We need a compact AC servo motor for the feed and lifting axes that our machine-builder customers run, with a holding brake and absolute position feedback. Vertical axes must stay put when the power goes, and nobody wants to home a machine in the morning. Rating: 1.5 kW, 4.77 N m at 3000 rpm, 14.3 N m for short peaks, 6000 rpm top speed. It should creep smoothly at a few rpm. Our drive gives 200 V three-phase, 9.2 A continuous and 28 A for 3 s, plus 90 V DC for the brake. It reads 17 bits a turn over RS-485 at 5 V, with a 3.6 V battery for the turn count. At rest with the power off, the brake has to hold rated torque.

It has to bolt onto existing machines: 120 mm square flange, 110 h7 pilot, four holes for M8 on a 145 mm circle, plain 19 h6 shaft ending 40 mm in front of the face. Behind the face there's 165 mm at most, and one person fits it overhead, so keep it under 9 kg with its leads. Both leads must leave on the same side. The shaft takes 490 N sideways at its tip and 147 N along its axis, and the bearings should last 20,000 hours at 3000 rpm. Coolant gets everywhere, so IP67 apart from the plugs and the shaft opening, in air up to 40 °C, no fan.

We'd build about 6,000 a year on our own line. I'll pay for tooling that earns its keep over five years, but factory cost has to land near 260 euros, and I don't want fitters adjusting things by hand at the end of the line. How you make it and who supplies what is up to you.

**Design reasoning**

## What the machine does to the shaft

1500 W at 314 rad/s is 4.77 N m, so the shaft drives the load directly. The hard case is 490 N at the tip. With bearing centres 9 and 94 mm behind the face, the front bearing carries 490 × 134/85 = 772 N and the rear one 282 N.

A 6204 (12.7 kN) gives (12.7/0.772)³ × 10⁶/(60 × 3000) = 24,700 h. A 6004 (9.4 kN) gives only about 10,000 h. The rear bearing is a 6203, held in the rear bracket. The front one floats against a 90 N wave washer, so changes of length with heat are taken up there, away from the encoder.

At the front bearing the bending stress is 490 × 49/785 = 31 MPa. A notch factor of 3 for the press fit and the collar's sharp corner makes it 93 MPa, and C45 stands about 250 MPa in rotating bending.

## Fitting everything into 165 mm

The flange already claims 120 mm square, so I use that width and keep the motor short. The sections are 16 + 80 + 7 + 33 + 19 = 155 mm: flange, stator frame, rear bracket, brake housing and encoder cover.

| Choice | Taken | Alternative | Why it loses |
|---|---|---|---|
| Rotor | 60 mm across, 60 mm stack | 50 mm across | needs 60 × (60/50)² = 86 mm of stack; motor 181 mm |
| Winding | one coil per tooth, 7.5 mm end height | coils spanning a pole, about 20 mm ends | 155 + 2 × 12.5 = 180 mm |
| Frame | extrusion between castings | one cast pot | 6 mm bolt passages 80 mm long need cores of 13 diameters |
| Brake disc | two friction faces | one face | needs 628 N of spring force, about all the hot coil can pull |
| Encoder | own bearings, spring mount | disc on the motor shaft | shaft play uses up part of a 0.3 mm reading gap |

## Torque from 9.2 A

Twelve teeth face eight poles. The four coils of a phase lie in parallel, so each carries 2.3 A in 0.56 mm wire, or 9.3 A/mm². A coil of 104 turns, each about 0.159 m long, has 1.17 Ω, and twelve lose 12 × 2.3² × 1.17 = 74 W cold. This heat must leave without a fan, so the coils are potted and the stack is glued into the frame.

Rated torque asks for 4.77/(2π × 0.03² × 0.06) = 14 kPa of shear at the rotor. I estimate about 5.7 N m at 9.2 A and 15.8 N m at 28 A, to be tested. A 53 mm stack would reach only 15.8 × 53/60 = 14 N m, short of the 14.3 N m peak. The 60 mm one is a tenth over in case the estimate is high, but it makes the motor 7 mm longer and needs more field weakening at 6000 rpm.

Twelve slots and eight poles cog every 15°. Two rows of magnets set 7.5° apart cancel the main ripple and cost about 3 % of torque (cos 15° electrical = 0.97). One rotor sheet serves both rows, because its poles sit 3.75° off the key tab and the second pack is turned over.

At 6000 rpm each 13.9 g magnet pulls outward with about 150 N. The 0.3 mm glass-fibre band then carries about 21 MPa. The air gap over it is 0.6 mm.

## Holding with the power off

Six springs, each 14.5 N/mm and pressed in by 3.6 mm, give 314 N. The lining's mean radius is 37.7 mm, so at a friction of 0.3 the brake holds 2 × 0.3 × 314 × 0.0377 = 7.1 N m. Rated torque needs a friction of 0.20 when new and 0.21 once the gap has worn from 0.2 to 0.4 mm. An oily lining could let a vertical axis fall, so the flange has an oil seal round the shaft, 4 mm wide in the 5.5 mm between the flange's front and the bearing. Seals wear, so the drive must also test the closed brake at every start. It presses the axis down until the brake carries a tenth more than the axis's load, at most 1.1 × 4.77 = 5.2 N m. If the encoder turns, the motor holds the axis and the drive calls for it to be propped.

The open springs push with 331 N. I estimate the coil's pull at 630 N hot and at 81 V. It should still open the worn gap, so there is no adjuster: three spacers faced to 7.0 mm set the gap. That suits both the cost aim and the wish for no hand adjustment.

## Keeping the encoder readable

The encoder sits behind the brake. A lip seal in the brake body keeps lining dust out; at 6000 rpm it rubs at 4.7 m/s, against 10 m/s allowed.

A pull on the shaft above 90 N overcomes the wave washer and takes up the rear bearing's play. The encoder therefore has its own preloaded bearings and a mount that is soft along the shaft and stiff against turning. Disc and detector are set in a finished unit. The finest track has 256 lines, and dividing each by 512 gives 131,072 counts.

I estimate about 106 °C at the encoder at rated load, so the board's socket, plug and memory are rated for 125 °C, and its other electronic parts must be too.

## Keeping coolant out, and the leads

Each of the four housing joints has a spigot and a 1.5 mm O-ring in a 1.15 mm rebate, squeezed 23 %. Both leads leave on top.

The power outlet spans three housings. Its gasket lies on the frame alone, clear of the seams, and its bare soles stand on milled pads that also earth it. The encoder lead's inner plug passes a slot in the cover, so the lead can be changed as a finished harness.

## Materials and processes at 6,000 a year

Five years make 30,000 motors, so each 30,000 euros of tooling adds one euro to a motor. I chose dies for the housings and sheets on that footing; toolmakers' prices must still show that they save more than they cost.

| Pieces | Material | Process and what it asks |
|---|---|---|
| Flange, bracket, brake housing, cover, power outlet | aluminium A380 | die-cast; draft, cored lobes, 0.5 mm stock on machined faces |
| Stator frame | aluminium 6063-T6 | extruded, bored; constant section |
| Stator and rotor sheets | electrical steel M400-50A | progressive die; pegs interlock them |
| Tooth insulators, coil cup, encoder outlet | PBT-GF30 V0 | injection moulded; drafted |
| Shaft | steel C45 | turned, seats ground |
| Brake body | mild steel S235 | turned, milled |
| Armature, brake plate | mild steel S235 | stamped, ground, phosphated |
| Bearing retainer | mild steel S235 | stamped, tapped |
| Brake hub | sintered steel | pressed with its teeth |
| Friction disc | bakelite lining | pressed, faced |
| Brake spacers | steel 11SMnPb30 | turned to length |
| Encoder body, hub | 6061-T6, stainless 303 | turned |
| Encoder mount | stainless 301 | stamped |
| Balance rings | brass C260 | stamped, reamed |
| Gaskets | NBR | one die-cut, one moulded |
| Brake springs | spring steel | coiled, ends closed |
| Connection and encoder boards | FR4 | etched, four layers |
| Labels | PET | die-cut |

Bearings, magnets, wave washers, seals, code disc, memory, plugs and screws are bought.

## Building and opening it

The oil seal is pressed into the flange's nose, and the wound frame goes onto the flange. The rotor, already carrying the bracket and brake, is lowered in as one unit, and four M5 × 120 bolts close the stack. The brake is opened from a bench supply while its disc slides over the hub. The encoder, cover and outlets follow.

In service, four M4 screws free the cover, and the encoder comes off its centre screw and two mount screws. Once refitted, its zero must be set again before the motor drives an axis, because a wrong angle can make it run the wrong way. The brake is harder to reach: its plug is on the bracket's front, so the power outlet must be unscrewed and the rotor unit drawn.

## Check against the brief

| Target | Verdict |
|---|---|
| 4.77 N m at 3000 rpm, 9.2 A | to be tested; estimate 5.7 N m |
| 14.3 N m at 28 A | to be tested; estimate 15.8 N m |
| 6000 rpm | band and seals suit it, the band at 21 MPa of the several hundred that glass-fibre tape stands, the oil seal rubbing at 6.3 m/s of its 10 m/s on its 20 mm seat; field weakening to be tested |
| Smooth creeping | to be tested |
| Brake holds 4.77 N m, 90 V supply | to be tested; 7.1 N m at 0.3, but an oily lining below 0.21 slips |
| 17 bits, turn count on battery | to be tested |
| Flange and shaft sizes | met: 120 mm square, pilot 109.97 mm (h7 from 109.965), four 10 mm holes on 145 mm, plain shaft 18.99 mm (h6 from 18.987) ending 40 mm in front |
| 165 mm behind the face | met, 155 mm |
| 9 kg with leads | met, 8.6 kg |
| Leads on one side | met, both on the top face |
| 490 N at the tip | met, 93 MPa in the shaft with its notches, against 250 MPa |
| 147 N along the axis | met: a push loads the rear bearing with 147 + 90 = 237 N, against about 2.4 kN, half its static rating; a pull above 90 N shifts the shaft by the bearing's play |
| 20,000 h | to be tested; 24,700 h of fatigue life in the front bearing leaves only 7 % of load for the rotor's weight and magnetic pull, which must be worked out. The rear one, with its thrust, carries 0.56 × 282 + 1.74 × 237 = 570 N and reaches about 26,500 h at 9.6 kN. Grease life when hot is open: the bearings must be ordered with a high-temperature grease that lasts 20,000 h at their measured heat |
| IP67 but for plugs and shaft opening | to be tested; NBR seals run near 100 °C, about that rubber's limit for long service, so they must become FKM before release, which isn't in the model yet |
| 40 °C air, no fan | to be tested |
| No adjusting at the end of the line | met; spacers set the brake gap. Nothing keys the encoder to the shaft, so its zero is set on each motor, but by the test bench: it holds the rotor with 9.2 A of direct current and writes the angle into the memory on the encoder board, which subtracts it from the position it sends. Sent in through one phase and back through the other two, that current pulls with at most 5.7/√2 = 4 N m, as 9.2 A of alternating current peaks at 13 A. Friction and cogging of 0.2 N m would shift the zero by 0.2/4 rad = 3° electrical, which costs about 0.1 % of torque |
| 260 euros | not costed; extruded frame, cast housings, interlocked sheets and the fixed brake gap serve it, but part prices and line times must be added up before dies are ordered |

The drive is yours, so the brake test waits on its software. Until it runs there, the motor isn't released for vertical axes.

design.py (build123d, millimetres) builds the pieces and their assembly, and ends with product, the parts list, where each made piece names the folder of its shop programs. Its other words: bodies: what moves as one, the first standing still; joins: how the copies of a body hold; joints: a tree, each at 0 in the pose drawn; loose: taken away before the rest moves; stops: copies that meet at the end of a range; springs: their two ends; cables: drawn only; order: each copy with the way it comes from, and how far; show: about six seconds of the product at work; stands: false if it is held, hung or bolted down; mounted: what a wall, door or bench holds; carries: the load of its use; yearly: how many are made in a year; spec: the ratings, loads, sizes and flows of such a product; drives: what moves each axis; tools: tool points with their payload. Part 1 of 3:

FILE: design.py
"""Flat AC servo motor with holding brake and absolute encoder: 1.5 kW, 200 V, 4.77 N m at 3000 rpm.

The shaft lies along +x and the mounting face is x = 0. Round pieces are built about their own z axis,
which points from the flange to the rear cover, with y up; sizes that end in _AT are depths behind the mounting face.
"""
import functools
import math

from build123d import *


# ---- Section of the housings
SIDE = 120
FLAT = 80  # width of each flat side between the corner flutes
FLUTE_R = 12
EDGE_R = 2
AXIS_HEIGHT = SIDE / 2
FLANGE_L, FRAME_L, BRACKET_L, HOUSING_L, COVER_L = 16, 80, 7, 33, 19
FRAME_AT = FLANGE_L
BRACKET_AT = FRAME_AT + FRAME_L
HOUSING_AT = BRACKET_AT + BRACKET_L
COVER_AT = HOUSING_AT + HOUSING_L
REAR_AT = COVER_AT + COVER_L
STOCK = 0.5  # left on die castings where they are machined
DRAFT, HOUSING_DRAFT, COVER_DRAFT, CORE_DRAFT = 1, 0.8, 1.5, 2.5
MOULD_DRAFT = 0.6
CORED_UNDER, PIN_TIP_R = 0.3, 0.8  # a cored lead's mouth is so much smaller than its drill
LEAD_IN, CHAMFER, CAST_R = 0.5, 0.3, 1.5
PITCH = {2.5: 0.45, 3: 0.5, 4: 0.7, 5: 0.8, 14: 1.5}
CLEAR = {2.5: 2.9, 3: 3.4, 4: 4.5, 5: 5.5}
DRILL_POINT = 118

# ---- Joints between the housings: a spigot with an O-ring round it
SPIGOT_D, SPIGOT_L, SPIGOT_PLAY = 110, 4.5, 0.06  # H8/h8; 2.5 of its length bears, between the O-ring and the lead-in
SPIGOT_BORE = 105
SEAT_DEPTH = 5
CORD = 1.5
REBATE_W, REBATE_DEPTH = 2, 1.15
BOLT, BOLT_L, BOLT_XY = 5, 120, (-33, 53.5)
BOLT_WELL_D, BOLT_WELL_DEPTH, BOLT_THREAD = 9, 9, 10.5
LOBE_XY, LOBE_CORE_D = (33, 53.5), 7.5  # cored lobes between the bolts
WALL_CORE_XY, WALL_CORE_D, WALL_CORE_DEPTH = (-24.5, 55.2), 5, 17  # cores beside the bolts
SMALL_CORES, SMALL_CORE_D = ((37.5, 46.4), (19, 56.2)), 3.4  # cores at both ends of a lobe, clear of the O-ring's land

EAR_T, EAR_R = 10, 6
MOUNT_PCD, MOUNT_HOLE = 145, 10
PILOT_D, PILOT_H, PILOT_PLAY = 110, 3.5, 0.03
PILOT_BORE, NOSE_D = 100, 56  # dished front
FLANGE_WEB, FLANGE_HUB_D = 4, 55
EAR_POCKET_R, EAR_POCKET_L, EAR_POCKET_W, EAR_POCKET_DEPTH = 61.8, 31, 9.6, 1.8  # cored out behind the mounting face
RIB_T, RIB_R, RIB_RUN_OUT, FLANGE_RIBS, FLANGE_RIB_TOP = 3, 1, 0.02, 8, 10.5
SHAFT_HOLE = 20.6
OIL_SEAL_D, OIL_SEAL_W = 26, 4  # springless lip seal 20 x 26 x 4, flush with the nose, which keeps the machine's oil from the brake
OIL_COLLAR_D, OIL_COLLAR_END = 32, 1.3  # its seat reaches back inside the wave washer and ends short of the bearing

# ---- Stator frame
FRAME_RAW_BORE, FRAME_VOID_D = 106, 6  # as extruded
PRY_W, PRY_DEPTH, PRY_REACH, PRY_R = 6, 0.8, 2, 1.5
FRONT_PRY_ANGLES, REAR_PRY_ANGLES = (0, 90, 180, 270), (0, 180, 270)  # none under the power outlet's gasket
LEAD_SLOT_AT, LEAD_SLOT_W, LEAD_SLOT_L = 90.25, 6.5, 12  # under the power outlet

# ---- Bearings (bore, outside, width, inner ring's outside), sealed on both sides and greased for life
FRONT_BEARING = (20, 47, 14, 28.6)  # 6204
REAR_BEARING = (17, 40, 12, 24.4)  # 6203
ENCODER_BEARING = (12, 21, 5, 14.9)  # 6801
RING_GAP = 0.3
BEARING_FIT = 0.01
FRONT_BEARING_AT, REAR_BEARING_AT = 2, 88
CREEP_RING_AT, CREEP_RING_BORE, CREEP_GROOVE_D, CREEP_GROOVE_W = 9, 46.5, 49.7, 2  # an O-ring, squeezed 10 %, keeps the floating ring from creeping round in its greased seat
WAVE_OD, WAVE_ID, WAVE_T, WAVE_H = 46.6, 39.2, 0.6, 2.2  # at its working height, where it presses with 90 N; free 3.9

# ---- Rear bracket and bearing retainer
BRACKET_WEB, BRACKET_HUB_D, BRACKET_LIP_D, BRACKET_RIBS = 3.5, 48, 33, 6
RETAINER_D, RETAINER_BORE, RETAINER_T = 58, 32, 4
BEARING_PROUD = 0.15  # the outer ring stands out of its seat, so that the retainer clamps it
RETAINER_SCREW, RETAINER_SCREW_L, RETAINER_PCD, BOSS_D = 3, 20, 49, 8.5
SPIGOT_GAP_W, SPIGOT_GAP_H = 14, 1.5  # lets the leads past the front spigot
BRAKE_LEAD_R, BUSH_HOLE, BUSH_BORE, BUSH_L, BUSH_FLANGE_D, BUSH_FLANGE_T, BUSH_SLIT = 45, 8, 3.8, 6, 9.5, 0.8, 0.2  # the hole passes the brake's plug
BRAKE_SOCKET_R, BRAKE_SOCKET_ANGLE = 42, 150  # between two ribs
BRAKE_SOCKET, BRAKE_PLUG, BRAKE_PLUG_IN, BRAKE_PLUG_PITCH = (14, 6.6, 4), (12, 5.2, 2.6), 7, 2.5
EARTH_R, EARTH_ANGLE, EARTH_SEAT, EARTH_SPOT_D, EARTH_SCREW, EARTH_SCREW_L = 41, 30, 1, 10, 4, 8  # between two ribs and two coils' ends
LUG_ANGLE = EARTH_ANGLE + 90
LUG_W, LUG_T, LUG_L, LUG_HOLE, LUG_TUBE, LUG_BORE, LUG_BARREL = 8, 1.6, 18, 4.3, 4.2, 2.6, 7

# ---- Stator: 12 teeth with one coil each
STACK_AT, SHEET, SHEETS = 19.5, 0.5, 120
STACK = SHEET * SHEETS
INTERLOCK_D, INTERLOCK_H = 2, 0.25  # half-sheared pegs, which the die clinches into the next sheet
STATOR_INTERLOCK_PCD, STATOR_INTERLOCKS, STATOR_NOTCH_R = 104, 6, 1.5  # the notch in the rim clocks the pack for winding and fitting
TEETH, TOOTH_W, SLOT_MOUTH = 12, 9, 2.8
STATOR_D, STATOR_BORE = 109.95, 61.2
SHOE_R, YOKE_R = 32.2, 48  # a tooth's body runs from SHOE_R to YOKE_R
HALF_PITCH = 180 / TEETH
TURNS, WIRE_D, NEEDLE_WAY = 104, 0.56, 2.2  # the winding needle runs between two coils
PAPER_T = 0.2  # one folded sheet lines each slot from end to end
LINER, LINER_PLAY, SKIRT = 0.9, 0.05, 6  # the insulators' skirts: wall, play, and how far they lap the paper
CAP_T, INNER_CHEEK_H, OUTER_CHEEK_H, INNER_CHEEK_T, OUTER_CHEEK_T = 1.5, 6, 7.5, 1.6, 2
COIL_PLAY, COIL_BEND = 0.1, 0.8
POST_X, POST_Y, POST_W, POST_H, BOARD_REST_W = 48.5, 8, 4, 5.3, 11  # a post for a winding pin on each side of the cheek that the board rests on
PIN_D, PIN_L, PIN_PLAY, PIN_PROUD, PIN_WRAP_H = 1.2, 7.5, 0.05, 0.8, 1.2
POTTING_H, POTTING_BORE, FRONT_POTTING_D = OUTER_CHEEK_H, 61.6, 104
BOARD_T = 1.6
RING_BOARD_D, RING_BOARD_BORE = 102, 64
RING_BOARD_AT = STACK_AT + STACK + OUTER_CHEEK_H
PIN_HOLE = 1.5
TERMINAL_Y, TERMINAL_PITCH = 36, 6.5
TERMINAL_D, TERMINAL_H, TERMINAL_PIN, TERMINAL_HOLE = 3, 3, 1.5, 1.7

# ---- Rotor: 8 poles in two rows of magnets
POLES, ROW_SKEW = 8, 7.5
CORE_D, CORE_BORE, CORE_PRESS = 51.4, 24, 0.04
CORE_RIB_W, CORE_RIB_H = 1.2, 0.8
ROTOR_INTERLOCK_PCD, ROTOR_INTERLOCKS = 38, 4
CORE_KEY_W, CORE_KEY_H, CORE_KEY_PLAY = 4, 1.2, 0.1  # a tab in each sheet runs in the shaft's long keyway
MAGNET_T, MAGNET_EDGE, MAGNET_ARC, GLUE = 4, 1.4, 41.5, 0.03
BAND_T = 0.3
BALANCE_D, BALANCE_BORE, BALANCE_T = 50, 24.1, 2

# ---- Shaft: its output end is 19 h6 without a key
OUTPUT_D, OUTPUT_L, OUTPUT_STEP = 19, 40, 5
COLLAR_D, NECK_D, TAIL_SHAFT_D, STUB_D = 28, 21.3, 15, 8
STUB_L, CENTRE_SCREW, CENTRE_SCREW_L, CENTRE_THREAD = 8, 4, 10, 9
SEAL_LEAD_IN = (1, 2.5)  # across and along; it opens the dust seal's lip
CENTRE_HOLE_D = 5  # 60 degree centres in both ends
SLIP = 0.02
KEY_W, KEY_L, KEY_SEAT, KEY_HUB_DEPTH = 5, 12, 3, 2.3  # DIN 6885 A 5 x 5 x 12
CLIP_T, CLIP_GROOVE_D, CLIP_GROOVE_W = 1, 14.3, 1.1  # DIN 471 15 x 1
CLIP_B, CLIP_LUG, CLIP_LUG_W, CLIP_GAP, CLIP_HOLE = 2.2, 3.6, 3.4, 3.3, 1.7

# ---- Brake: closed by six springs, opened by its coil
HUB_AT = REAR_BEARING_AT + REAR_BEARING[2]
HUB_L, HUB_PLAY, HUB_COLLAR_D, HUB_COLLAR_L, HUB_NOSE_D, HUB_LEAD_IN = 13.8, 0.2, 24, 5, 26, 2
SPLINES, SPLINE_ROOT_D, SPLINE_TIP_D, SPLINE_ROOT_W, SPLINE_TIP_W, SPLINE_PLAY = 18, 28, 33, 3.2, 1.8, 0.1
BRAKE_D, BRAKE_BORE, BRAKE_L, BRAKE_SEAT_AT = 102, 28, 17.5, 133
BRAKE_AT = BRAKE_SEAT_AT - BRAKE_L
BRAKE_PILOT_L, BRAKE_RELIEF = 6, 0.3
SEAL_D, SEAL_W, SEAL_GRIP = 21, 3, 0.05  # springless lip seal 15 x 21 x 3, which keeps the lining's dust from the encoder
SEAL_WEB_FROM, SEAL_SEAT, SEAL_WEB_TO, SEAL_WEB_BORE = 1, 4.3, 6.5, 18  # behind the pole faces
BRAKE_GAP, ARMATURE_T, DISC_T, PLATE_T = 0.2, 3.8, 3, 2.4
ARMATURE_AT = BRAKE_AT - BRAKE_GAP - ARMATURE_T
DISC_AT = ARMATURE_AT - DISC_T
PLATE_AT = DISC_AT - PLATE_T
ARMATURE_BORE, PLATE_BORE = 36, 60
DISC_D, DISC_BAND_D, DISC_RELIEF = 84, 66, 0.4
GROOVE_ID, GROOVE_OD, GROOVE_DEPTH, BRAKE_SLOT_W = 50, 82, 13.5, 7
CUP_WALL, CUP_H, CUP_PLAY, CUP_R = 1.2, 13.1, 0.15, 0.5
BRAKE_COIL_OD, BRAKE_COIL_ID, BRAKE_COIL_H = 78.8, 53.2, 11.6
BRAKE_PCD = 92  # springs, spacers and screws
SPRINGS, SPRING_POCKET_D, SPRING_POCKET_DEPTH = 6, 7.5, 10
SPRING_D, SPRING_WIRE, SPRING_COILS, SPRING_FREE = 7, 1.1, 5, 13.8
SPRING_L = SPRING_POCKET_DEPTH + BRAKE_GAP
SPACER_D, SPACER_BORE, SPACER_ANGLE, NOTCH_W = 7, 4.1, 30, 7.2
SPACER_L = BRAKE_GAP + ARMATURE_T + DISC_T
PLATE_SCREW, PLATE_SCREW_L = 4, 16
BRAKE_SCREW, BRAKE_SCREW_L = 4, 10

# ---- Brake housing, inside
BRAKE_PILOT_H, HOUSING_HOLE, WING_BOSS_H = 2, 52, 2.5
HOUSING_CORE_DEPTH, LOBE_CORE_DEPTH, REAR_CORE_DEPTH, SMALL_CORE_DEPTH = 20, 30, 12, 10  # cored bolt holes and lobes

# ---- Encoder cover
COVER_WALL, COVER_EDGE_R = 2.5, 1.2
COVER_SCREW, COVER_SCREW_L, COVER_SCREW_XY, COVER_THREAD = 4, 20, (26.5, 54), 9.5
COVER_POCKET_W, COVER_POCKET_DEPTH = 8.6, 5
COVER_CORE_XY, COVER_CORE_D = (34.5, 54.5), 5.5
PLUG_SLOT_AT, PLUG_SLOT_L, PLUG_SLOT_W, PLUG_SLOT_DEPTH = 142.75, 9, 4.4, 6.5  # under the encoder outlet; it passes the lead's inner plug

# ---- Encoder
ENCODER_HUB_AT, ENCODER_BEARINGS_AT = 129.5, 130
PRELOAD_OD, PRELOAD_ID, PRELOAD_T, PRELOAD_H = 20.6, 17, 0.25, 1.5  # wave washer between the outer rings, where it presses with 20 N; free 2.3
MOUNT_T, MOUNT_D, MOUNT_W, MOUNT_BORE = 0.4, 70, 52, 37.5
MOUNT_SLOT_R, MOUNT_SLOT_W, MOUNT_SLOT_ARC, WING_SPAN = 24.5, 9, 80, 64
MOUNT_SCREW, MOUNT_SCREW_L = 3, 6
MOUNT_AT = COVER_AT + WING_BOSS_H
ENCODER_AT = MOUNT_AT + MOUNT_T
ENCODER_D, ENCODER_ROOM_D, ENCODER_NOSE_D, ENCODER_LIP_D, ENCODER_LIP_T, ENCODER_PCD = 50, 38, 25, 18, 1, 44
ENCODER_LIP_AT = ENCODER_BEARINGS_AT + 2 * ENCODER_BEARING[2] + PRELOAD_H
ENCODER_FLOOR_AT = ENCODER_LIP_AT + ENCODER_LIP_T
TABLE_D, TABLE_T, TABLE_STEP_D, TABLE_AIR, TABLE_SPIGOT_H = 22, 1.5, 14.5, 0.5, 1.5
HUB_WEB, HEAD_WELL_D = 2, 7.6
CODE_DISC_D, CODE_DISC_BORE, CODE_DISC_T, TRACK_R = 36, 12, 1, 15.5  # its chrome faces the detector
CODE_DISC_PLAY = 0.15  # the disc is pushed true by its tracks on the turning hub, and then glued
CODE_DISC_AT = ENCODER_FLOOR_AT + TABLE_AIR + TABLE_T
DETECTOR_H, DETECTOR_GAP = 0.9, 0.3  # the lamp's 3 degrees blur an edge by 0.03 over the gap, against a line pitch of 0.38
ENCODER_BOARD_AT = CODE_DISC_AT + CODE_DISC_T + DETECTOR_GAP + DETECTOR_H
ENCODER_BOARD_D, ENCODER_BOARD_BORE, BOARD_SCREW, BOARD_SCREW_L, BOARD_THREAD, BOARD_HOLE = 52, 8.5, 2.5, 6, 5.5, 2.7
DOWEL_D, DOWEL_L, DOWEL_PROUD, DOWEL_ANGLE, DOWEL_HOLE = 2, 6, 2, 150, 2.05  # two dowels place the board's detector over the tracks
LAMP_D, LAMP_L, LAMP_FLANGE_D, LAMP_FLANGE_T, LAMP_HOLE, LAMP_LEAD_HOLE, LAMP_LEAD_SPAN = 4.7, 5.4, 5.4, 0.3, 4.8, 3.7, 1.3  # TO-46 can with a lens
TUBING_D, TUBING_BORE, TUBING_L = 3.6, 3, 8.5  # round the lamp's wires in the body, and round the lead's in the cover's slot
LAMP_AT = ENCODER_AT - LAMP_FLANGE_T
SOCKET_W, SOCKET_L, SOCKET_H, SOCKET_Y = 8, 4.25, 2.9, 20  # 6 ways at 1 mm
SOCKET_WALL, SOCKET_PLUG_L = 0.5, 5
MEMORY, MEMORY_Y = (5, 6, 1.75), -14  # SO-8 with its legs; it keeps the angle of the encoder's zero

# ---- Outlets on the top face
GLAND_AT = 92
BLOCK_REAR, BLOCK_FRONT, BLOCK_W, BLOCK_H, BLOCK_R = 16, 9.2, 37, 11.1, 1.5  # measured from the gland's axis
LEDGE_H, LEDGE_Y, LEDGE_END = 7.3, 12, 2.5
BLOCK_SCREW, BLOCK_SCREW_L, BLOCK_SCREW_SPAN, BLOCK_THREAD = 3, 14, 31, 6.6
BLOCK_SCREW_AT = BRACKET_AT + BRACKET_L / 2
# Four faced soles, before and behind the screws, stand on bare milled pads: they steady and earth the block and set its gasket's squeeze
PAD_W, PAD_R, PAD_DEPTH, FRAME_PAD_L, HOUSING_PAD_L, BLOCK_AIR = 36, 3, 0.4, 13, 4.8, 0.3
SOLES = ((2.6, 13.5, 12.2, 8.4, 3), (-13.9, 13.5, 3.2, 6, 1.2))  # x, y, length, width, corner
POWER_GASKET_T, POWER_GASKET_GAP, POWER_GASKET_LAND, POWER_GASKET_PLAY = 2, 1.6, 2.2, 0.2  # free, squeezed and wide; it lies on the frame alone, clear of the seams
SLEEVE_WALL, SLEEVE_PLAY, SLEEVE_L, SLEEVE_H = 0.8, 0.05, 5, 3.2  # the gasket's sleeve, below and above the frame's pad
BLOCK_POCKETS, BLOCK_POCKET_H = ((3, 13.5, 8.4, 6), (3, -13.5, 8.4, 6), (-11.6, 0, 5, 19)), 8  # x, y, length, width
GLAND_THREAD, GLAND_THREAD_L, GLAND_AF, GLAND_H, GLAND_HEX_H, GLAND_NUT_H = 14, 4, 16.5, 16.5, 3, 5.5
GLAND_RING_T, GLAND_SEAL_D, GLAND_TAP_DEPTH, GLAND_FLOOR = 1, 11.5, 6.3, 2.5
POWER_CABLE_D, ENCODER_CABLE_D = 8.5, 6
# The power lead's wires: colour, diameter, place in the gasket's sleeve (depth, x), way of the power plug
# The phases fill one row of the plug (pins 1 to 3), earth and brake the row at the latch (pins 4 to 6); earth lies beside U
WIRES = {"U": ("red", 2.4, (89.1, -2.5), 2), "V": ("white", 2.4, (89.1, 0), 1), "W": ("blue", 2.4, (89.1, 2.5), 0), "earth": ("#2f9e5b", 2.4, (91.4, 1.25), 5),
         "brake 1": ("black", 1.6, (91.3, -0.9), 3), "brake 2": ("black", 1.6, (91.3, -2.6), 4)}
WIRE_LEAN = 2  # in the sealant they lean so far to the rear, into the gland's middle
OUTLET_AT, OUTLET_L, OUTLET_W, OUTLET_H, OUTLET_R = 142, 12, 24, 7.3, 2
OUTLET_COLLAR_D, OUTLET_COLLAR_H = 8.4, 1
OUTLET_SCREW, OUTLET_SCREW_L, OUTLET_SCREW_SPAN = 2.5, 10, 18
OUTLET_POCKET_W, OUTLET_LEDGE_H, OUTLET_THREAD = 5.6, 5.6, 3.9
GASKET_T, GASKET_GAP = 1.5, 1.2  # under the encoder outlet, free and squeezed
OUTLET_WELL_L, OUTLET_WELL_W, OUTLET_WELL_H, OUTLET_FOOT_D = 8, 10, 4.8, 4.8  # filled with adhesive
JACKET_END, CRIMP_D, CRIMP_L, CRIMP_BITE = 1, 7.4, 3, 0.3  # a ring crimped on the encoder lead bears under the well's roof

# ---- Labels (width, height, height of the middle over the axis), left blank
LABEL_T, LABEL_R = 0.15, 1
NAMEPLATE, NAMEPLATE_AT = (25, 34, 1.5), 46
APPROVAL_LABEL, WARNING_LABEL = (27, 21, 10.5), (21, 18, -11)

# ---- Plugs at the ends of the leads
PLUG_PITCH, PLUG_L, PLUG_BODY_L, PLUG_BODY = 6.35, 28, 15, (20.5, 14)
PLUG_EAR_SPAN, PLUG_EAR_TIP, PLUG_EAR_ROOT, PLUG_BARREL_D, PLUG_WAY_D = 28, 1.5, 4, 5.6, 3.2
PLUG_LATCH, PLUG_LATCH_TIP = (16, 2, 21), (9, 2, 3)
POWER_PLUG_AT, POWER_PLUG_WAY, POWER_PLUG_ACROSS = (106.5, -94.5, 29.5), (0.24, -0.27, -0.93), (0.72, -0.58, 0.35)
SIGNAL_PLUG, SIGNAL_NOSE, SIGNAL_BOOT = (17, 11, 21), (13, 8, 10), (9, 8, 2)
SIGNAL_BUTTON, SIGNAL_RIB, SIGNAL_RIBS = (3, 5.5, 10.5), 0.8, 3
SIGNAL_PLUG_AT, SIGNAL_PLUG_WAY, SIGNAL_PLUG_ACROSS = (42, 0.5, 33), (-0.48, 0.5, -0.72), (0.5, 0.85, 0.1)

# ---- Shipping wrap on the shaft end
WRAP_D, WRAP_END, WRAP_R = 22.5, 3, 4
BAND_W, BAND_THICK, BAND_LEAN, BAND_X = 2.2, 0.8, 6, (26, 29.5, 33)

UP = (Align.CENTER, Align.CENTER, Align.MIN)
DOWN = (Align.CENTER, Align.CENTER, Align.MAX)


def tan(degrees):
    return math.tan(math.radians(degrees))


def polar(radius, degrees):
    return radius * math.cos(math.radians(degrees)), radius * math.sin(math.radians(degrees))


def circle_of(pcd, count, start=0):
    return [polar(pcd / 2, start + 360 * k / count) for k in range(count)]


def pinwheel(x, y):
    """A point and its three quarter turns."""
    return [(x, y), (-y, x), (-x, -y), (y, -x)]


def both_hands(x, y):
    """A point's pinwheel and that of its mirror image."""
    return pinwheel(x, y) + pinwheel(-x, y)


def on_level(points, z):
    return [(x, y, z) for x, y in points]


SMALL_CORE_XY = [point for xy in SMALL_CORES for point in both_hands(*xy)]
RETAINER_XY = circle_of(RETAINER_PCD, 3, 90)
SPRING_XY = circle_of(BRAKE_PCD, SPRINGS)
SPACER_XY = circle_of(BRAKE_PCD, 3, SPACER_ANGLE)
BRAKE_SCREW_XY = circle_of(BRAKE_PCD, 4, 45)
WING_XY = circle_of(WING_SPAN, 2)
MOUNT_XY = circle_of(ENCODER_PCD, 2, 90)
BOARD_XY = circle_of(ENCODER_PCD, 3)
DOWEL_XY = circle_of(ENCODER_PCD, 2, DOWEL_ANGLE)
EARTH_XY = polar(EARTH_R, EARTH_ANGLE)
TOOTH_ANGLES = [HALF_PITCH * (2 * k + 1) for k in range(TEETH)]
STATOR_INTERLOCK_XY = circle_of(STATOR_INTERLOCK_PCD, STATOR_INTERLOCKS, 360 / TEETH)
ROTOR_INTERLOCK_XY = circle_of(ROTOR_INTERLOCK_PCD, ROTOR_INTERLOCKS, 45)
POST_XY = [(POST_X, side * POST_Y) for side in (-1, 1)]
PIN_XY = [polar(math.hypot(x, y), a + math.degrees(math.atan2(y, x))) for a in TOOTH_ANGLES for x, y in POST_XY]
TERMINAL_XY = [(k * TERMINAL_PITCH, TERMINAL_Y) for k in (-1, 0, 1)]
OUTLET_SEAT = SIDE / 2 - (OUTLET_AT - COVER_AT + STOCK) * tan(COVER_DRAFT)  # the cover's top over the axis, under the outlet


# ---------------------------------------------------------------- shared sketches and cutters
def section(*points):
    """Half section to be revolved about z; a corner is (radius, z), or (radius, z, fillet)."""
    with BuildSketch(Plane.XZ) as half:
        Polygon(*[point[:2] for point in points], align=None)
        for r, z, radius in (point for point in points if len(point) == 3):
            fillet(half.vertices().sort_by_distance((r, z))[0], radius)
    return half.sketch


def fluted_outline(z):
    """The square section with its four corner flutes."""
    with BuildSketch(Plane.XY.offset(z)) as outline:
        Rectangle(SIDE, FLAT)
        Rectangle(FLAT, SIDE)
        fillet([v for v in outline.vertices() if max(abs(v.X), abs(v.Y)) < SIDE / 2 - 1], FLUTE_R)
        fillet([v for v in outline.vertices() if max(abs(v.X), abs(v.Y)) > SIDE / 2 - 1], EDGE_R)
    return outline.sketch


def tapped_hole(d, depth):
    """A blind tapped hole from z = 0 downward: thread, two more pitches of core hole, and the drill's point."""
    core, floor = (d - PITCH[d]) / 2, depth + 2 * PITCH[d]
    with BuildPart() as hole:
        revolve(section((0, 1), (d / 2, 1), (d / 2, -depth), (core, -depth), (core, -floor), (0, -floor - core / tan(DRILL_POINT / 2))), Axis.Z)
    return hole.part


def core_pin(d, depth):
    """A die's tapered pin, d across at z = 0, reaching depth upward."""
    with BuildPart() as pin:
        Cone(d / 2, d / 2 - depth * tan(CORE_DRAFT), depth, align=UP)
        fillet(pin.edges().sort_by(Axis.Z)[-1], PIN_TIP_R)
    return pin.part


def boss(top, foot):
    """A drafted screw boss with a rounded root, standing on z = foot."""
    root = BOSS_D / 2 + abs(top - foot) * tan(2 * CORE_DRAFT)
    with BuildPart() as post:
        revolve(section((0, top), (BOSS_D / 2, top), (root, foot, RIB_R), (root + CAST_R, foot), (0, foot - math.copysign(1, top - foot))), Axis.Z)
    return post.part


def thread_lead(d, depth):
    """The cored lead of a hole that is drilled and tapped later, from z = 0 downward."""
    return Rot(180, 0, 0) * core_pin(d - PITCH[d] - CORED_UNDER, depth)


def ribs(count, start, inner, outer, foot, top):
    """Drafted ribs with rounded roots that stand on z = foot, from radius inner to outer."""
    root, tip, way = RIB_T / 2, RIB_T / 2 - abs(top - foot) * tan(2 * CORE_DRAFT), math.copysign(1, top - foot)
    half = [(root + CAST_R, foot - way), (root + CAST_R, foot - way * RIB_RUN_OUT), (root, foot - way * RIB_RUN_OUT), (tip, top)]
    with BuildPart() as rib:
        with BuildSketch(Plane.YZ.offset(inner)) as profile:
            Polygon(*half, *[(-y, z) for y, z in half[::-1]], align=None)
            fillet([v for v in profile.vertices() if math.isclose(abs(v.X), root)], RIB_R)
        extrude(amount=outer - inner, dir=(1, 0, 0))
    with BuildPart() as star:
        with PolarLocations(0, count, start):
            add(rib.part)
    return star.part


def sealed_mouth(depth):
    """Section of a bore that takes a spigot, with the O-ring's rebate and a lead-in; its mouth is z = 0."""
    r = SPIGOT_D / 2
    return [(r + REBATE_W, 0), (r + REBATE_W, REBATE_DEPTH), (r + CHAMFER, REBATE_DEPTH), (r, REBATE_DEPTH + CHAMFER), (r, depth)]


def spigot_section(face, way):
    """Section of what is turned away round a spigot that stands on z = face and points along way."""
    r, end = (SPIGOT_D - SPIGOT_PLAY) / 2, face + way * SPIGOT_L
    return section((SIDE, face), (r, face), (r, end - way * LEAD_IN), (r - LEAD_IN, end), (SPIGOT_BORE / 2 - 1, end), (SPIGOT_BORE / 2 - 1, end + 2 * way), (SIDE, end + 2 * way))


def cast_spigot(face, way):
    """Section of a spigot as cast."""
    end, lean = face + way * (SPIGOT_L + STOCK), (SPIGOT_L + STOCK) * tan(2 * CORE_DRAFT)
    root, foot = SPIGOT_D / 2 + STOCK + lean, face + way * STOCK
    return section((SPIGOT_BORE / 2 - lean, face), (root + 2 * STOCK, face), (root + 2 * STOCK, foot), (root, foot, STOCK), (SPIGOT_D / 2 + STOCK, end), (SPIGOT_BORE / 2, end))


def plain_ring(outside, bore, height):
    with BuildPart() as ring:
        with BuildSketch():
            Circle(outside / 2)
            Circle(bore / 2, mode=Mode.SUBTRACT)
        extrude(amount=height)
    return ring.part


def outlet_pad(z, length):
    """What is milled from a top face under the power outlet, from the end face at z"""
    with BuildPart() as pad:
        with BuildSketch(Plane.XZ.offset(-SIDE / 2)):
            with Locations((0, z)):
                RectangleRounded(PAD_W, 2 * length, PAD_R)
        extrude(amount=PAD_DEPTH)
    return pad.part


# ---------------------------------------------------------------- housings
FRONT_SEAT_FLOOR = FRONT_BEARING_AT - WAVE_H
FLANGE_MOUTH = [(r, FLANGE_L - z) for r, z in sealed_mouth(SEAT_DEPTH)]


def ear_pockets(grow=0):
    """Shallow pockets in the mounting face that thin the roots of the ears"""
    with BuildPart() as pockets:
        with BuildSketch(Plane.XY.offset(-STOCK)):
            with PolarLocations(EAR_POCKET_R, 4, 45):
                SlotOverall(EAR_POCKET_L + 2 * grow, EAR_POCKET_W + 2 * grow, rotation=90)
        extrude(amount=EAR_POCKET_DEPTH + STOCK + grow, taper=2 * CORE_DRAFT)
        fillet(pockets.edges().group_by(Axis.Z)[-1], 2 * STOCK)
    return pockets.part


@functools.cache
def flange_casting():
    back, front, seat = FLANGE_L + STOCK, -PILOT_H - STOCK, FRONT_BEARING[1] / 2 - STOCK
    lean, room = (back - FLANGE_WEB) * tan(CORE_DRAFT), SPIGOT_D / 2 - STOCK
    pilot_root = PILOT_D / 2 + STOCK + PILOT_H * tan(2 * CORE_DRAFT)
    with BuildPart() as casting:
        with BuildSketch(Plane.XY.offset(-STOCK)):
            RectangleRounded(SIDE, SIDE, EAR_R)
        extrude(amount=EAR_T + STOCK, taper=DRAFT)
        extrude(fluted_outline(-STOCK), back + STOCK, dir=(0, 0, 1), taper=DRAFT)
        revolve(section((0, front), (PILOT_D / 2 + STOCK, front), (pilot_root, -STOCK, STOCK), (pilot_root + 2 * STOCK, -STOCK), (pilot_root, 0), (0, 0)), Axis.Z)
        # dish between the pilot and the nose, and the room for the coil ends
        revolve(section((NOSE_D / 2, front), (PILOT_BORE / 2, front), (PILOT_BORE / 2 - 1.5, 0, CAST_R), (NOSE_D / 2 + 1.5, 0, CAST_R)), Axis.Z, mode=Mode.SUBTRACT)
        revolve(section((FLANGE_HUB_D / 2, back), (room, back), (room - lean, FLANGE_WEB, CAST_R), (FLANGE_HUB_D / 2 + lean, FLANGE_WEB, CAST_R)), Axis.Z, mode=Mode.SUBTRACT)
        revolve(section((0, back), (seat + 0.2, back), (seat - 0.4, FRONT_SEAT_FLOOR + STOCK, STOCK), (OIL_COLLAR_D / 2 + STOCK + 0.1, FRONT_SEAT_FLOOR + STOCK),
                        (OIL_COLLAR_D / 2 + STOCK, OIL_COLLAR_END + STOCK), (0, OIL_COLLAR_END + STOCK)), Axis.Z, mode=Mode.SUBTRACT)
        add(ear_pockets(), mode=Mode.SUBTRACT)
        add(ribs(FLANGE_RIBS, 0, FLANGE_HUB_D / 2 - 1, room + 1, FLANGE_WEB, FLANGE_RIB_TOP))
        with Locations(on_level(circle_of(MOUNT_PCD, 4, 45), -STOCK)):
            Cone(MOUNT_HOLE / 2 - STOCK - 0.2, MOUNT_HOLE / 2 - 0.2, EAR_T + STOCK, align=UP, mode=Mode.SUBTRACT)
        for points, d in ((pinwheel(*LOBE_XY), LOBE_CORE_D), (both_hands(*WALL_CORE_XY), WALL_CORE_D), (both_hands(*SMALL_CORES[0]), SMALL_CORE_D)):
            with Locations(on_level(points, back)):
                add(core_pin(d, back - FLANGE_WEB), rotation=(180, 0, 0), mode=Mode.SUBTRACT)
        with Locations(on_level(pinwheel(*BOLT_XY), back)):
            add(thread_lead(BOLT, BOLT_THREAD), mode=Mode.SUBTRACT)
    return casting.part


def make_front_flange():
    pilot, seat = (PILOT_D - PILOT_PLAY) / 2, FRONT_BEARING[1] / 2 + BEARING_FIT / 2
    with BuildPart() as flange:
        add(flange_casting())
        # mounting face and pilot
        revolve(section((SIDE, 0), (pilot, 0), (pilot, LEAD_IN - PILOT_H), (pilot - LEAD_IN, -PILOT_H), (0, -PILOT_H), (0, -PILOT_H - 2), (SIDE, -PILOT_H - 2)), Axis.Z, mode=Mode.SUBTRACT)
        # joint face, and the seat for the frame's spigot
        revolve(section((SIDE, FLANGE_L), *FLANGE_MOUTH, (SPIGOT_BORE / 2, FLANGE_L - SEAT_DEPTH), (SPIGOT_BORE / 2, FLANGE_L + 1), (SIDE, FLANGE_L + 1)), Axis.Z, mode=Mode.SUBTRACT)
        # oil seal's seat, shaft hole and bearing seat
        revolve(section((0, -PILOT_H), (OIL_SEAL_D / 2 + CHAMFER, -PILOT_H), (OIL_SEAL_D / 2, 2 * CHAMFER - PILOT_H), (OIL_SEAL_D / 2, OIL_SEAL_W - PILOT_H), (SHAFT_HOLE / 2, OIL_SEAL_W - PILOT_H),
                        (SHAFT_HOLE / 2, OIL_COLLAR_END), (OIL_COLLAR_D / 2, OIL_COLLAR_END), (OIL_COLLAR_D / 2, FRONT_SEAT_FLOOR), (seat, FRONT_SEAT_FLOOR), (seat, FLANGE_L - LEAD_IN), (seat + LEAD_IN, FLANGE_L),
                        (FLANGE_HUB_D / 2 + 1, FLANGE_L), (FLANGE_HUB_D / 2 + 1, FLANGE_L + 1), (0, FLANGE_L + 1)), Axis.Z, mode=Mode.SUBTRACT)
        with Locations((0, 0, CREEP_RING_AT)):
            Cylinder(CREEP_GROOVE_D / 2, CREEP_GROOVE_W, mode=Mode.SUBTRACT)
        with Locations(on_level(circle_of(MOUNT_PCD, 4, 45), EAR_T)):
            Hole(MOUNT_HOLE / 2, EAR_T)
        with Locations(on_level(pinwheel(*BOLT_XY), FLANGE_L)):
            add(tapped_hole(BOLT, BOLT_THREAD), mode=Mode.SUBTRACT)
    return flange.part


FRAME_SHOULDER = STACK_AT - FRAME_AT
FRAME_SEAT = [(r, FRAME_L - z) for r, z in sealed_mouth(FRAME_L - FRAME_SHOULDER)]


def make_stator_frame():
    with BuildPart() as frame:
        extrude(fluted_outline(-SPIGOT_L), SPIGOT_L + FRAME_L, dir=(0, 0, 1))
        revolve(spigot_section(0, -1), Axis.Z, mode=Mode.SUBTRACT)
        with Locations(on_level(pinwheel(*BOLT_XY) + pinwheel(*LOBE_XY), FRAME_L)):
            Hole(FRAME_VOID_D / 2)
        # stator seat with its shoulder
        revolve(section((0, FRAME_L), *FRAME_SEAT, (FRAME_RAW_BORE / 2, FRAME_SHOULDER), (FRAME_RAW_BORE / 2, -SPIGOT_L), (0, -SPIGOT_L)), Axis.Z, mode=Mode.SUBTRACT)
        # pry notches in the middle of each side, at both ends, but none at the top's rear end
        for z, angles in ((0, FRONT_PRY_ANGLES), (FRAME_L - PRY_DEPTH, REAR_PRY_ANGLES)):
            with BuildSketch(Plane.XY.offset(z)):
                with Locations([Rot(0, 0, a) * Pos(SIDE / 2, 0) for a in angles]):
                    RectangleRounded(2 * PRY_REACH, PRY_W, PRY_R)
            extrude(amount=PRY_DEPTH, mode=Mode.SUBTRACT)
        with BuildSketch(Plane.XZ.offset(-SIDE / 2)):
            with Locations((0, LEAD_SLOT_AT - FRAME_AT)):
                SlotOverall(LEAD_SLOT_L, LEAD_SLOT_W)
        extrude(amount=SIDE / 2 - SPIGOT_BORE / 2, mode=Mode.SUBTRACT)
        add(outlet_pad(FRAME_L, FRAME_PAD_L), mode=Mode.SUBTRACT)
    return frame.part


BRACKET_HUB_END = REAR_BEARING_AT + BEARING_PROUD - BRACKET_AT
BRACKET_SEAT_FLOOR = REAR_BEARING_AT + REAR_BEARING[2] - BRACKET_AT
BRACKET_FLOOR = BRACKET_L - BRACKET_WEB


@functools.cache
def bracket_casting():
    room, seat = SPIGOT_BORE / 2 - (SPIGOT_L + STOCK) * tan(2 * CORE_DRAFT), REAR_BEARING[1] / 2 - STOCK
    hub_end, lean = BRACKET_HUB_END - STOCK, (BRACKET_FLOOR - BRACKET_HUB_END) * tan(CORE_DRAFT)
    with BuildPart() as casting:
        extrude(fluted_outline(-STOCK), BRACKET_L + 2 * STOCK, dir=(0, 0, 1), taper=COVER_DRAFT)
        revolve(cast_spigot(0, -1), Axis.Z)
        revolve(cast_spigot(BRACKET_L, 1), Axis.Z)
        revolve(section((0, -STOCK), (room, -STOCK), (room - BRACKET_FLOOR * tan(2 * CORE_DRAFT), BRACKET_FLOOR, CAST_R), (0, BRACKET_FLOOR)), Axis.Z, mode=Mode.SUBTRACT)
        revolve(section((0, BRACKET_L), (room - STOCK, BRACKET_L), (room, BRACKET_L + STOCK), (0, BRACKET_L + STOCK)), Axis.Z, mode=Mode.SUBTRACT)
        # bearing hub with three screw bosses, earth boss and ribs
        revolve(section((0, hub_end), (BRACKET_HUB_D / 2, hub_end), (BRACKET_HUB_D / 2 + lean, BRACKET_FLOOR, CAST_R), (BRACKET_HUB_D / 2 + 2 * CAST_R, BRACKET_FLOOR), (BRACKET_HUB_D / 2, BRACKET_L), (0, BRACKET_L)), Axis.Z)
        with Locations(on_level(RETAINER_XY, hub_end)):
            Cone(BOSS_D / 2, BOSS_D / 2 + lean, BRACKET_FLOOR - hub_end, align=UP)
        with Locations(EARTH_XY):
            add(boss(EARTH_SEAT - STOCK, BRACKET_FLOOR))
        add(ribs(BRACKET_RIBS, 0, BRACKET_HUB_D / 2 - 1, room + 1, BRACKET_FLOOR, STOCK))
        revolve(section((0, hub_end), (seat + 0.2, hub_end), (seat - 0.3, BRACKET_SEAT_FLOOR - STOCK, STOCK), (0, BRACKET_SEAT_FLOOR - STOCK)), Axis.Z, mode=Mode.SUBTRACT)
        with BuildSketch(Plane.XY.offset(-SPIGOT_GAP_H)):
            with Locations((0, SPIGOT_D / 2)):
                Rectangle(SPIGOT_GAP_W, SPIGOT_GAP_W)
        extrude(amount=-SPIGOT_L, mode=Mode.SUBTRACT)
    return casting.part


def radial_plane(x, y, z, lean=0):
    """A plane on a housing's top face, whose normal points up and leans to the rear."""
    return Plane(origin=(x, y, z), x_dir=(1, 0, 0), z_dir=(0, 1, tan(lean)))


def make_rear_bracket():
    seat = REAR_BEARING[1] / 2 + BEARING_FIT / 2
    with BuildPart() as bracket:
        add(bracket_casting())
        revolve(spigot_section(0, -1), Axis.Z, mode=Mode.SUBTRACT)
        revolve(spigot_section(BRACKET_L, 1), Axis.Z, mode=Mode.SUBTRACT)
        # seat of the fixed bearing
        revolve(section((0, BRACKET_HUB_END - 1), (RETAINER_D / 2 + 1, BRACKET_HUB_END - 1), (RETAINER_D / 2 + 1, BRACKET_HUB_END), (seat + LEAD_IN, BRACKET_HUB_END), (seat, BRACKET_HUB_END + LEAD_IN),
                        (seat, BRACKET_SEAT_FLOOR), (BRACKET_LIP_D / 2, BRACKET_SEAT_FLOOR), (BRACKET_LIP_D / 2, BRACKET_L), (0, BRACKET_L)), Axis.Z, mode=Mode.SUBTRACT)
        with Locations(pinwheel(*BOLT_XY)):
            Hole(CLEAR[BOLT] / 2)
        with Locations(RETAINER_XY):
            Hole(CLEAR[RETAINER_SCREW] / 2)
        # bare spot face and thread for the earth lug
        with Locations((*EARTH_XY, EARTH_SEAT)):
            Cylinder(EARTH_SPOT_D / 2, 1, align=DOWN, mode=Mode.SUBTRACT)
            Hole(EARTH_SCREW / 2)
        with Locations((0, BRAKE_LEAD_R)):
            Hole(BUSH_HOLE / 2)
        with Locations([radial_plane(side * BLOCK_SCREW_SPAN / 2, SIDE / 2, BLOCK_SCREW_AT - BRACKET_AT) for side in (-1, 1)]):
            add(tapped_hole(BLOCK_SCREW, BLOCK_THREAD), mode=Mode.SUBTRACT)
    return bracket.part


BRAKE_SEAT = BRAKE_SEAT_AT - HOUSING_AT
WING_SEAT = HOUSING_L + WING_BOSS_H


@functools.cache
def housing_casting():
    back, mouth, step = HOUSING_L + STOCK, SPIGOT_D / 2 - STOCK, BRAKE_SEAT - BRAKE_PILOT_H
    room, wall = SPIGOT_BORE / 2 - (SPIGOT_L + STOCK) * tan(2 * CORE_DRAFT), mouth - step * tan(CORE_DRAFT)
    with BuildPart() as casting:
        extrude(fluted_outline(-STOCK), back + STOCK, dir=(0, 0, 1), taper=HOUSING_DRAFT)
        revolve(cast_spigot(HOUSING_L, 1), Axis.Z)
        # room for the brake in front of the wall; the encoder stands behind it
        revolve(section((0, -STOCK), (mouth, -STOCK), (wall, step, CAST_R), (BRAKE_D / 2 - STOCK, step), (BRAKE_D / 2 - STOCK - 0.2, BRAKE_SEAT - STOCK, STOCK), (0, BRAKE_SEAT - STOCK)), Axis.Z, mode=Mode.SUBTRACT)
        revolve(section((0, HOUSING_L), (room - STOCK, HOUSING_L), (room, back), (0, back)), Axis.Z, mode=Mode.SUBTRACT)
        with Locations(WING_XY):
            add(boss(WING_SEAT, HOUSING_L))
        with Locations(on_level(pinwheel(*BOLT_XY), back)):
            add(core_pin(BOLT_WELL_D - STOCK, BOLT_WELL_DEPTH), rotation=(180, 0, 0), mode=Mode.SUBTRACT)
        with Locations(on_level(pinwheel(*BOLT_XY), -STOCK)):
            add(core_pin(CLEAR[BOLT] - CORED_UNDER, HOUSING_CORE_DEPTH), mode=Mode.SUBTRACT)
        with Locations(on_level(pinwheel(*LOBE_XY), -STOCK)):
            add(core_pin(LOBE_CORE_D, LOBE_CORE_DEPTH), mode=Mode.SUBTRACT)
        with Locations(on_level(both_hands(*WALL_CORE_XY), -STOCK)):
            add(core_pin(WALL_CORE_D, WALL_CORE_DEPTH), mode=Mode.SUBTRACT)
        with Locations(on_level(both_hands(*SMALL_CORES[0]), -STOCK)):
            add(core_pin(SMALL_CORE_D, SMALL_CORE_DEPTH), mode=Mode.SUBTRACT)
        for points, d, depth in ((pinwheel(*WALL_CORE_XY), WALL_CORE_D, REAR_CORE_DEPTH), (SMALL_CORE_XY, SMALL_CORE_D, SMALL_CORE_DEPTH)):
            with Locations(on_level(points, back)):
                add(core_pin(d, depth), rotation=(180, 0, 0), mode=Mode.SUBTRACT)
        with Locations(on_level(pinwheel(*COVER_SCREW_XY), back)):
            add(thread_lead(COVER_SCREW, COVER_THREAD), mode=Mode.SUBTRACT)
    return casting.part


def make_brake_housing():
    step, pilot = BRAKE_SEAT - BRAKE_PILOT_H, BRAKE_D / 2
    with BuildPart() as housing:
        add(housing_casting())
        revolve(section((0, -1), (SIDE, -1), (SIDE, 0), *sealed_mouth(SEAT_DEPTH), (0, SEAT_DEPTH)), Axis.Z, mode=Mode.SUBTRACT)
        revolve(spigot_section(HOUSING_L, 1), Axis.Z, mode=Mode.SUBTRACT)
        # pilot for the brake body, and the hole for the encoder's nose
        revolve(section((0, step), (pilot + LEAD_IN, step), (pilot, step + LEAD_IN), (pilot, BRAKE_SEAT), (HOUSING_HOLE / 2, BRAKE_SEAT), (HOUSING_HOLE / 2, HOUSING_L), (0, HOUSING_L)), Axis.Z, mode=Mode.SUBTRACT)
        with Locations(on_level(pinwheel(*BOLT_XY), HOUSING_L)):
            CounterBoreHole(CLEAR[BOLT] / 2, BOLT_WELL_D / 2, BOLT_WELL_DEPTH)
        with Locations(BRAKE_SCREW_XY):
            Hole(CLEAR[BRAKE_SCREW] / 2)
        with Locations(WING_XY):
            Hole(MOUNT_SCREW / 2)
        with Locations(on_level(pinwheel(*COVER_SCREW_XY), HOUSING_L)):
            add(tapped_hole(COVER_SCREW, COVER_THREAD), mode=Mode.SUBTRACT)
        add(outlet_pad(0, HOUSING_PAD_L), mode=Mode.SUBTRACT)
    return housing.part


@functools.cache
def cover_casting():
    mouth, roof = SPIGOT_D / 2 - STOCK, COVER_L - COVER_WALL
    wall, (x, y) = mouth - roof * tan(CORE_DRAFT), COVER_SCREW_XY
    with BuildPart() as casting:
        extrude(fluted_outline(-STOCK), COVER_L + STOCK, dir=(0, 0, 1), taper=COVER_DRAFT)
        fillet(casting.faces().sort_by(Axis.Z)[-1].edges(), COVER_EDGE_R)
        revolve(section((0, -STOCK), (mouth, -STOCK), (wall, roof, CAST_R), (0, roof)), Axis.Z, mode=Mode.SUBTRACT)
        # one screw pocket in each side
        with BuildSketch(Plane.XY.offset(COVER_L - COVER_POCKET_DEPTH)):
            with PolarLocations(0, 4):
                with Locations((x, y + COVER_POCKET_W / 2)):
                    SlotCenterToCenter(COVER_POCKET_W, COVER_POCKET_W, rotation=90)
        extrude(amount=COVER_POCKET_DEPTH + 1, taper=-2 * CORE_DRAFT, mode=Mode.SUBTRACT)
        with Locations(on_level(pinwheel(*BOLT_XY), -STOCK)):
            add(core_pin(LOBE_CORE_D, roof), mode=Mode.SUBTRACT)
        with Locations(on_level(pinwheel(*COVER_CORE_XY), -STOCK)):
            add(core_pin(COVER_CORE_D, roof), mode=Mode.SUBTRACT)
        with Locations(on_level(pinwheel(*WALL_CORE_XY), -STOCK)):
            add(core_pin(WALL_CORE_D, roof), mode=Mode.SUBTRACT)
        with Locations(on_level(pinwheel(*COVER_SCREW_XY), -STOCK)):
            add(core_pin(CLEAR[COVER_SCREW] - CORED_UNDER, COVER_L - COVER_POCKET_DEPTH - 1.5), mode=Mode.SUBTRACT)
    return casting.part


def make_encoder_cover():
    outlet = OUTLET_AT - COVER_AT
    with BuildPart() as cover:
        add(cover_casting())
        revolve(section((0, -1), (SIDE, -1), (SIDE, 0), *sealed_mouth(SEAT_DEPTH), (0, SEAT_DEPTH)), Axis.Z, mode=Mode.SUBTRACT)
        with Locations(pinwheel(*COVER_SCREW_XY)):
            Hole(CLEAR[COVER_SCREW] / 2)
        with BuildSketch(Plane.XZ.offset(-SIDE / 2)):
            with Locations((0, PLUG_SLOT_AT - COVER_AT)):
                SlotOverall(PLUG_SLOT_L, PLUG_SLOT_W)
        extrude(amount=PLUG_SLOT_DEPTH, mode=Mode.SUBTRACT)
        with Locations([radial_plane(side * OUTLET_SCREW_SPAN / 2, OUTLET_SEAT, outlet, COVER_DRAFT) for side in (-1, 1)]):
            add(tapped_hole(OUTLET_SCREW, OUTLET_THREAD), mode=Mode.SUBTRACT)  # blind, so that no water follows the screws
    return cover.part


# ---------------------------------------------------------------- outlets; x along the motor, z up from their undersides
BLOCK_SCREW_XY = [(GLAND_AT - BLOCK_SCREW_AT, side * BLOCK_SCREW_SPAN / 2) for side in (-1, 1)]
OUTLET_SCREW_XY = [(0, side * OUTLET_SCREW_SPAN / 2) for side in (-1, 1)]
LEAD_SLOT_X, PLUG_SLOT_X = GLAND_AT - LEAD_SLOT_AT, OUTLET_AT - PLUG_SLOT_AT
SOLE_H, GLAND_CORE_FLOOR = BLOCK_AIR + PAD_DEPTH, GLAND_FLOOR + STOCK


def lead_slot(grow=0):
    with BuildSketch() as slot:
        with Locations((LEAD_SLOT_X, 0)):
            SlotOverall(LEAD_SLOT_L + 2 * grow, LEAD_SLOT_W + 2 * grow, rotation=90)
    return slot.sketch

def block_cores(grow=0):
    """What the die's lower half forms in the power outlet: the way for the wires and three pockets"""
    with BuildPart() as cores:
        extrude(lead_slot(0.1 + grow), GLAND_CORE_FLOOR, taper=CORE_DRAFT)
        with BuildSketch(Plane.XY.offset(-SOLE_H - STOCK)):
            for x, y, length, width in BLOCK_POCKETS:
                with Locations((x, y)):
                    RectangleRounded(length + 2 * grow, width + 2 * grow, BLOCK_R + grow)
        extrude(amount=SOLE_H + STOCK + BLOCK_POCKET_H + grow, taper=CORE_DRAFT)
        fillet(cores.edges().group_by(Axis.Z)[-1], PIN_TIP_R)
    return cores.part


@functools.cache
def power_outlet_casting():
    core = (GLAND_THREAD - PITCH[GLAND_THREAD]) / 2 - CORED_UNDER
    with BuildPart() as block:
        with BuildSketch():
            with Locations(((BLOCK_FRONT - BLOCK_REAR) / 2, 0)):
                RectangleRounded(BLOCK_REAR + BLOCK_FRONT, BLOCK_W, BLOCK_R)
        extrude(amount=BLOCK_H, taper=COVER_DRAFT)
        fillet(block.faces().sort_by(Axis.Z)[-1].edges(), 0.6)
        # ledges for the two screws
        with BuildSketch(Plane.XY.offset(LEDGE_H)):
            with Locations([(-LEDGE_END - BLOCK_REAR, side * (LEDGE_Y + BLOCK_REAR)) for side in (-1, 1)]):
                RectangleRounded(2 * BLOCK_REAR, 2 * BLOCK_REAR, BLOCK_R)
        extrude(amount=BLOCK_H, taper=-CORE_DRAFT, mode=Mode.SUBTRACT)
        with Locations((0, 0, BLOCK_H)):
            add(core_pin(2 * core, BLOCK_H - GLAND_CORE_FLOOR), rotation=(180, 0, 0), mode=Mode.SUBTRACT)
        with BuildSketch(Plane.XY.reverse()):
            for x, y, length, width, corner in SOLES:
                with Locations((x, y), (x, -y)):
                    RectangleRounded(length, width, corner)
        extrude(amount=SOLE_H + STOCK, taper=2 * CORE_DRAFT)
        add(block_cores(), mode=Mode.SUBTRACT)
    return block.part


def make_power_outlet():
    with BuildPart() as block:
        add(power_outlet_casting())
        # the soles and the gasket's recess are cut in one set-up
        split(bisect_by=Plane.XY.offset(-SOLE_H))
        extrude(lead_slot(POWER_GASKET_LAND + POWER_GASKET_PLAY), POWER_GASKET_GAP - SOLE_H, mode=Mode.SUBTRACT)
        with Locations((0, 0, BLOCK_H)):
            CounterBoreHole((GLAND_THREAD - PITCH[GLAND_THREAD]) / 2, GLAND_THREAD / 2, GLAND_TAP_DEPTH, BLOCK_H - GLAND_FLOOR)
        with Locations(BLOCK_SCREW_XY):
            Hole(CLEAR[BLOCK_SCREW] / 2)
    return block.part


def make_power_gasket():
    """A flat seal on a sleeve that keeps the wires off the edges of frame and outlet."""
    with BuildPart() as gasket:
        extrude(lead_slot(POWER_GASKET_LAND), POWER_GASKET_T)
        for amount in (SLEEVE_H, -SLEEVE_L):
            extrude(lead_slot(-SLEEVE_PLAY), amount)
        extrude(lead_slot(-SLEEVE_PLAY - SLEEVE_WALL), SLEEVE_L, both=True, mode=Mode.SUBTRACT)
    return gasket.part


def outlet_well():
    with BuildPart() as well:
        with BuildSketch():
            RectangleRounded(OUTLET_WELL_L, OUTLET_WELL_W, BLOCK_R)
        extrude(amount=OUTLET_WELL_H, taper=DRAFT)
    return well.part


def make_encoder_outlet():
    with BuildPart() as outlet:
        with BuildSketch():
            RectangleRounded(OUTLET_L, OUTLET_W, OUTLET_R)
        extrude(amount=OUTLET_H, taper=DRAFT)
        fillet(outlet.faces().sort_by(Axis.Z)[-1].edges(), 0.8)
        with Locations((0, 0, OUTLET_H)):
            Cylinder(OUTLET_COLLAR_D / 2, OUTLET_COLLAR_H, align=UP)
        with BuildSketch(Plane.XY.offset(OUTLET_LEDGE_H)):
            with Locations([(x, y + math.copysign(OUTLET_POCKET_W, y)) for x, y in OUTLET_SCREW_XY]):
                SlotCenterToCenter(2 * OUTLET_POCKET_W, OUTLET_POCKET_W, rotation=90)
        extrude(amount=OUTLET_H, taper=-DRAFT, mode=Mode.SUBTRACT)
        add(outlet_well(), mode=Mode.SUBTRACT)
        Hole(ENCODER_CABLE_D / 2 + 0.05)
        with Locations(OUTLET_SCREW_XY):
            Cylinder(OUTLET_FOOT_D / 2, GASKET_GAP, align=DOWN)  # sets the gasket's squeeze
            Hole(CLEAR[OUTLET_SCREW] / 2)
    return outlet.part


def make_lead_crimp():
    """The ring as it is crimped into the encoder lead's jacket."""
    return plain_ring(CRIMP_D, ENCODER_CABLE_D - CRIMP_BITE, CRIMP_L)


def make_outlet_adhesive():
    with BuildPart() as adhesive:
        add(outlet_well())
        with Locations((0, 0, OUTLET_WELL_H)):
            CounterBoreHole(ENCODER_CABLE_D / 2, CRIMP_D / 2, CRIMP_L, OUTLET_WELL_H - JACKET_END)
        with Locations((PLUG_SLOT_X, 0)):
            Cylinder(TUBING_D / 2 + GLUE, JACKET_END, align=UP, mode=Mode.SUBTRACT)
    return adhesive.part


def make_wire_tubing():
    return plain_ring(TUBING_D, TUBING_BORE, TUBING_L)


def make_encoder_gasket():
    with BuildPart() as gasket:
        with BuildSketch():
            RectangleRounded(OUTLET_L, OUTLET_W, OUTLET_R)
            with Locations((PLUG_SLOT_X, 0)):
                SlotOverall(PLUG_SLOT_L, PLUG_SLOT_W, rotation=90, mode=Mode.SUBTRACT)
            with Locations([(x, y + math.copysign(OUTLET_FOOT_D, y)) for x, y in OUTLET_SCREW_XY]):
                SlotCenterToCenter(2 * OUTLET_FOOT_D, OUTLET_FOOT_D + 0.4, rotation=90, mode=Mode.SUBTRACT)
        extrude(amount=GASKET_T)
    return gasket.part


def make_lead_bush():
    """Slit, so that it goes round the brake's wires after their plug has passed the hole."""
    with BuildPart() as bush:
        Cylinder(BUSH_FLANGE_D / 2, BUSH_FLANGE_T, align=UP)
        Cylinder(BUSH_HOLE / 2 - GLUE, BUSH_L, align=DOWN)
        chamfer(bush.edges().sort_by(Axis.Z)[0], CHAMFER)
        Hole(BUSH_BORE / 2)
        Box(BUSH_SLIT, BUSH_FLANGE_D, 2 * BUSH_L, align=(Align.CENTER, Align.MIN, Align.CENTER), mode=Mode.SUBTRACT)
    return bush.part


def chamfered_hexagon(z, height):
    with BuildPart() as hexagon:
        with Locations((0, 0, z)):
            Cylinder(0.57 * GLAND_AF, height, align=UP)
        chamfer(hexagon.edges().filter_by(GeomType.CIRCLE), 0.6)
        with BuildSketch(Plane.XY.offset(z)):
            RegularPolygon(GLAND_AF / 2, 6, major_radius=False)
        extrude(amount=height, mode=Mode.INTERSECT)
    return hexagon.part


GLAND_NECK_TOP, GLAND_BORE = GLAND_H * 2 / 3, POWER_CABLE_D + 0.6


def make_gland_body():
    with BuildPart() as body:
        add(chamfered_hexagon(GLAND_RING_T, GLAND_HEX_H - GLAND_RING_T))
        with Locations((0, 0, -GLAND_THREAD_L)):
            Cylinder(GLAND_THREAD / 2, GLAND_THREAD_L + GLAND_NECK_TOP, align=UP)
        with Locations((0, 0, GLAND_NECK_TOP)):
            CounterBoreHole(GLAND_BORE / 2, GLAND_SEAL_D / 2, GLAND_NECK_TOP - GLAND_HEX_H)
    return body.part


def make_gland_ring():
    return plain_ring(GLAND_AF, GLAND_THREAD, GLAND_RING_T)


def gland_seal_room(bore):
    return section((bore / 2, GLAND_HEX_H), (GLAND_SEAL_D / 2, GLAND_HEX_H), (GLAND_SEAL_D / 2, GLAND_NECK_TOP + 1), (GLAND_BORE / 2, GLAND_H - 1), (bore / 2, GLAND_H - 1))


def make_gland_seal():
    """The sleeve as the nut's cone squeezes it on the cable."""
    with BuildPart() as seal:
        revolve(gland_seal_room(POWER_CABLE_D), Axis.Z)
    return seal.part
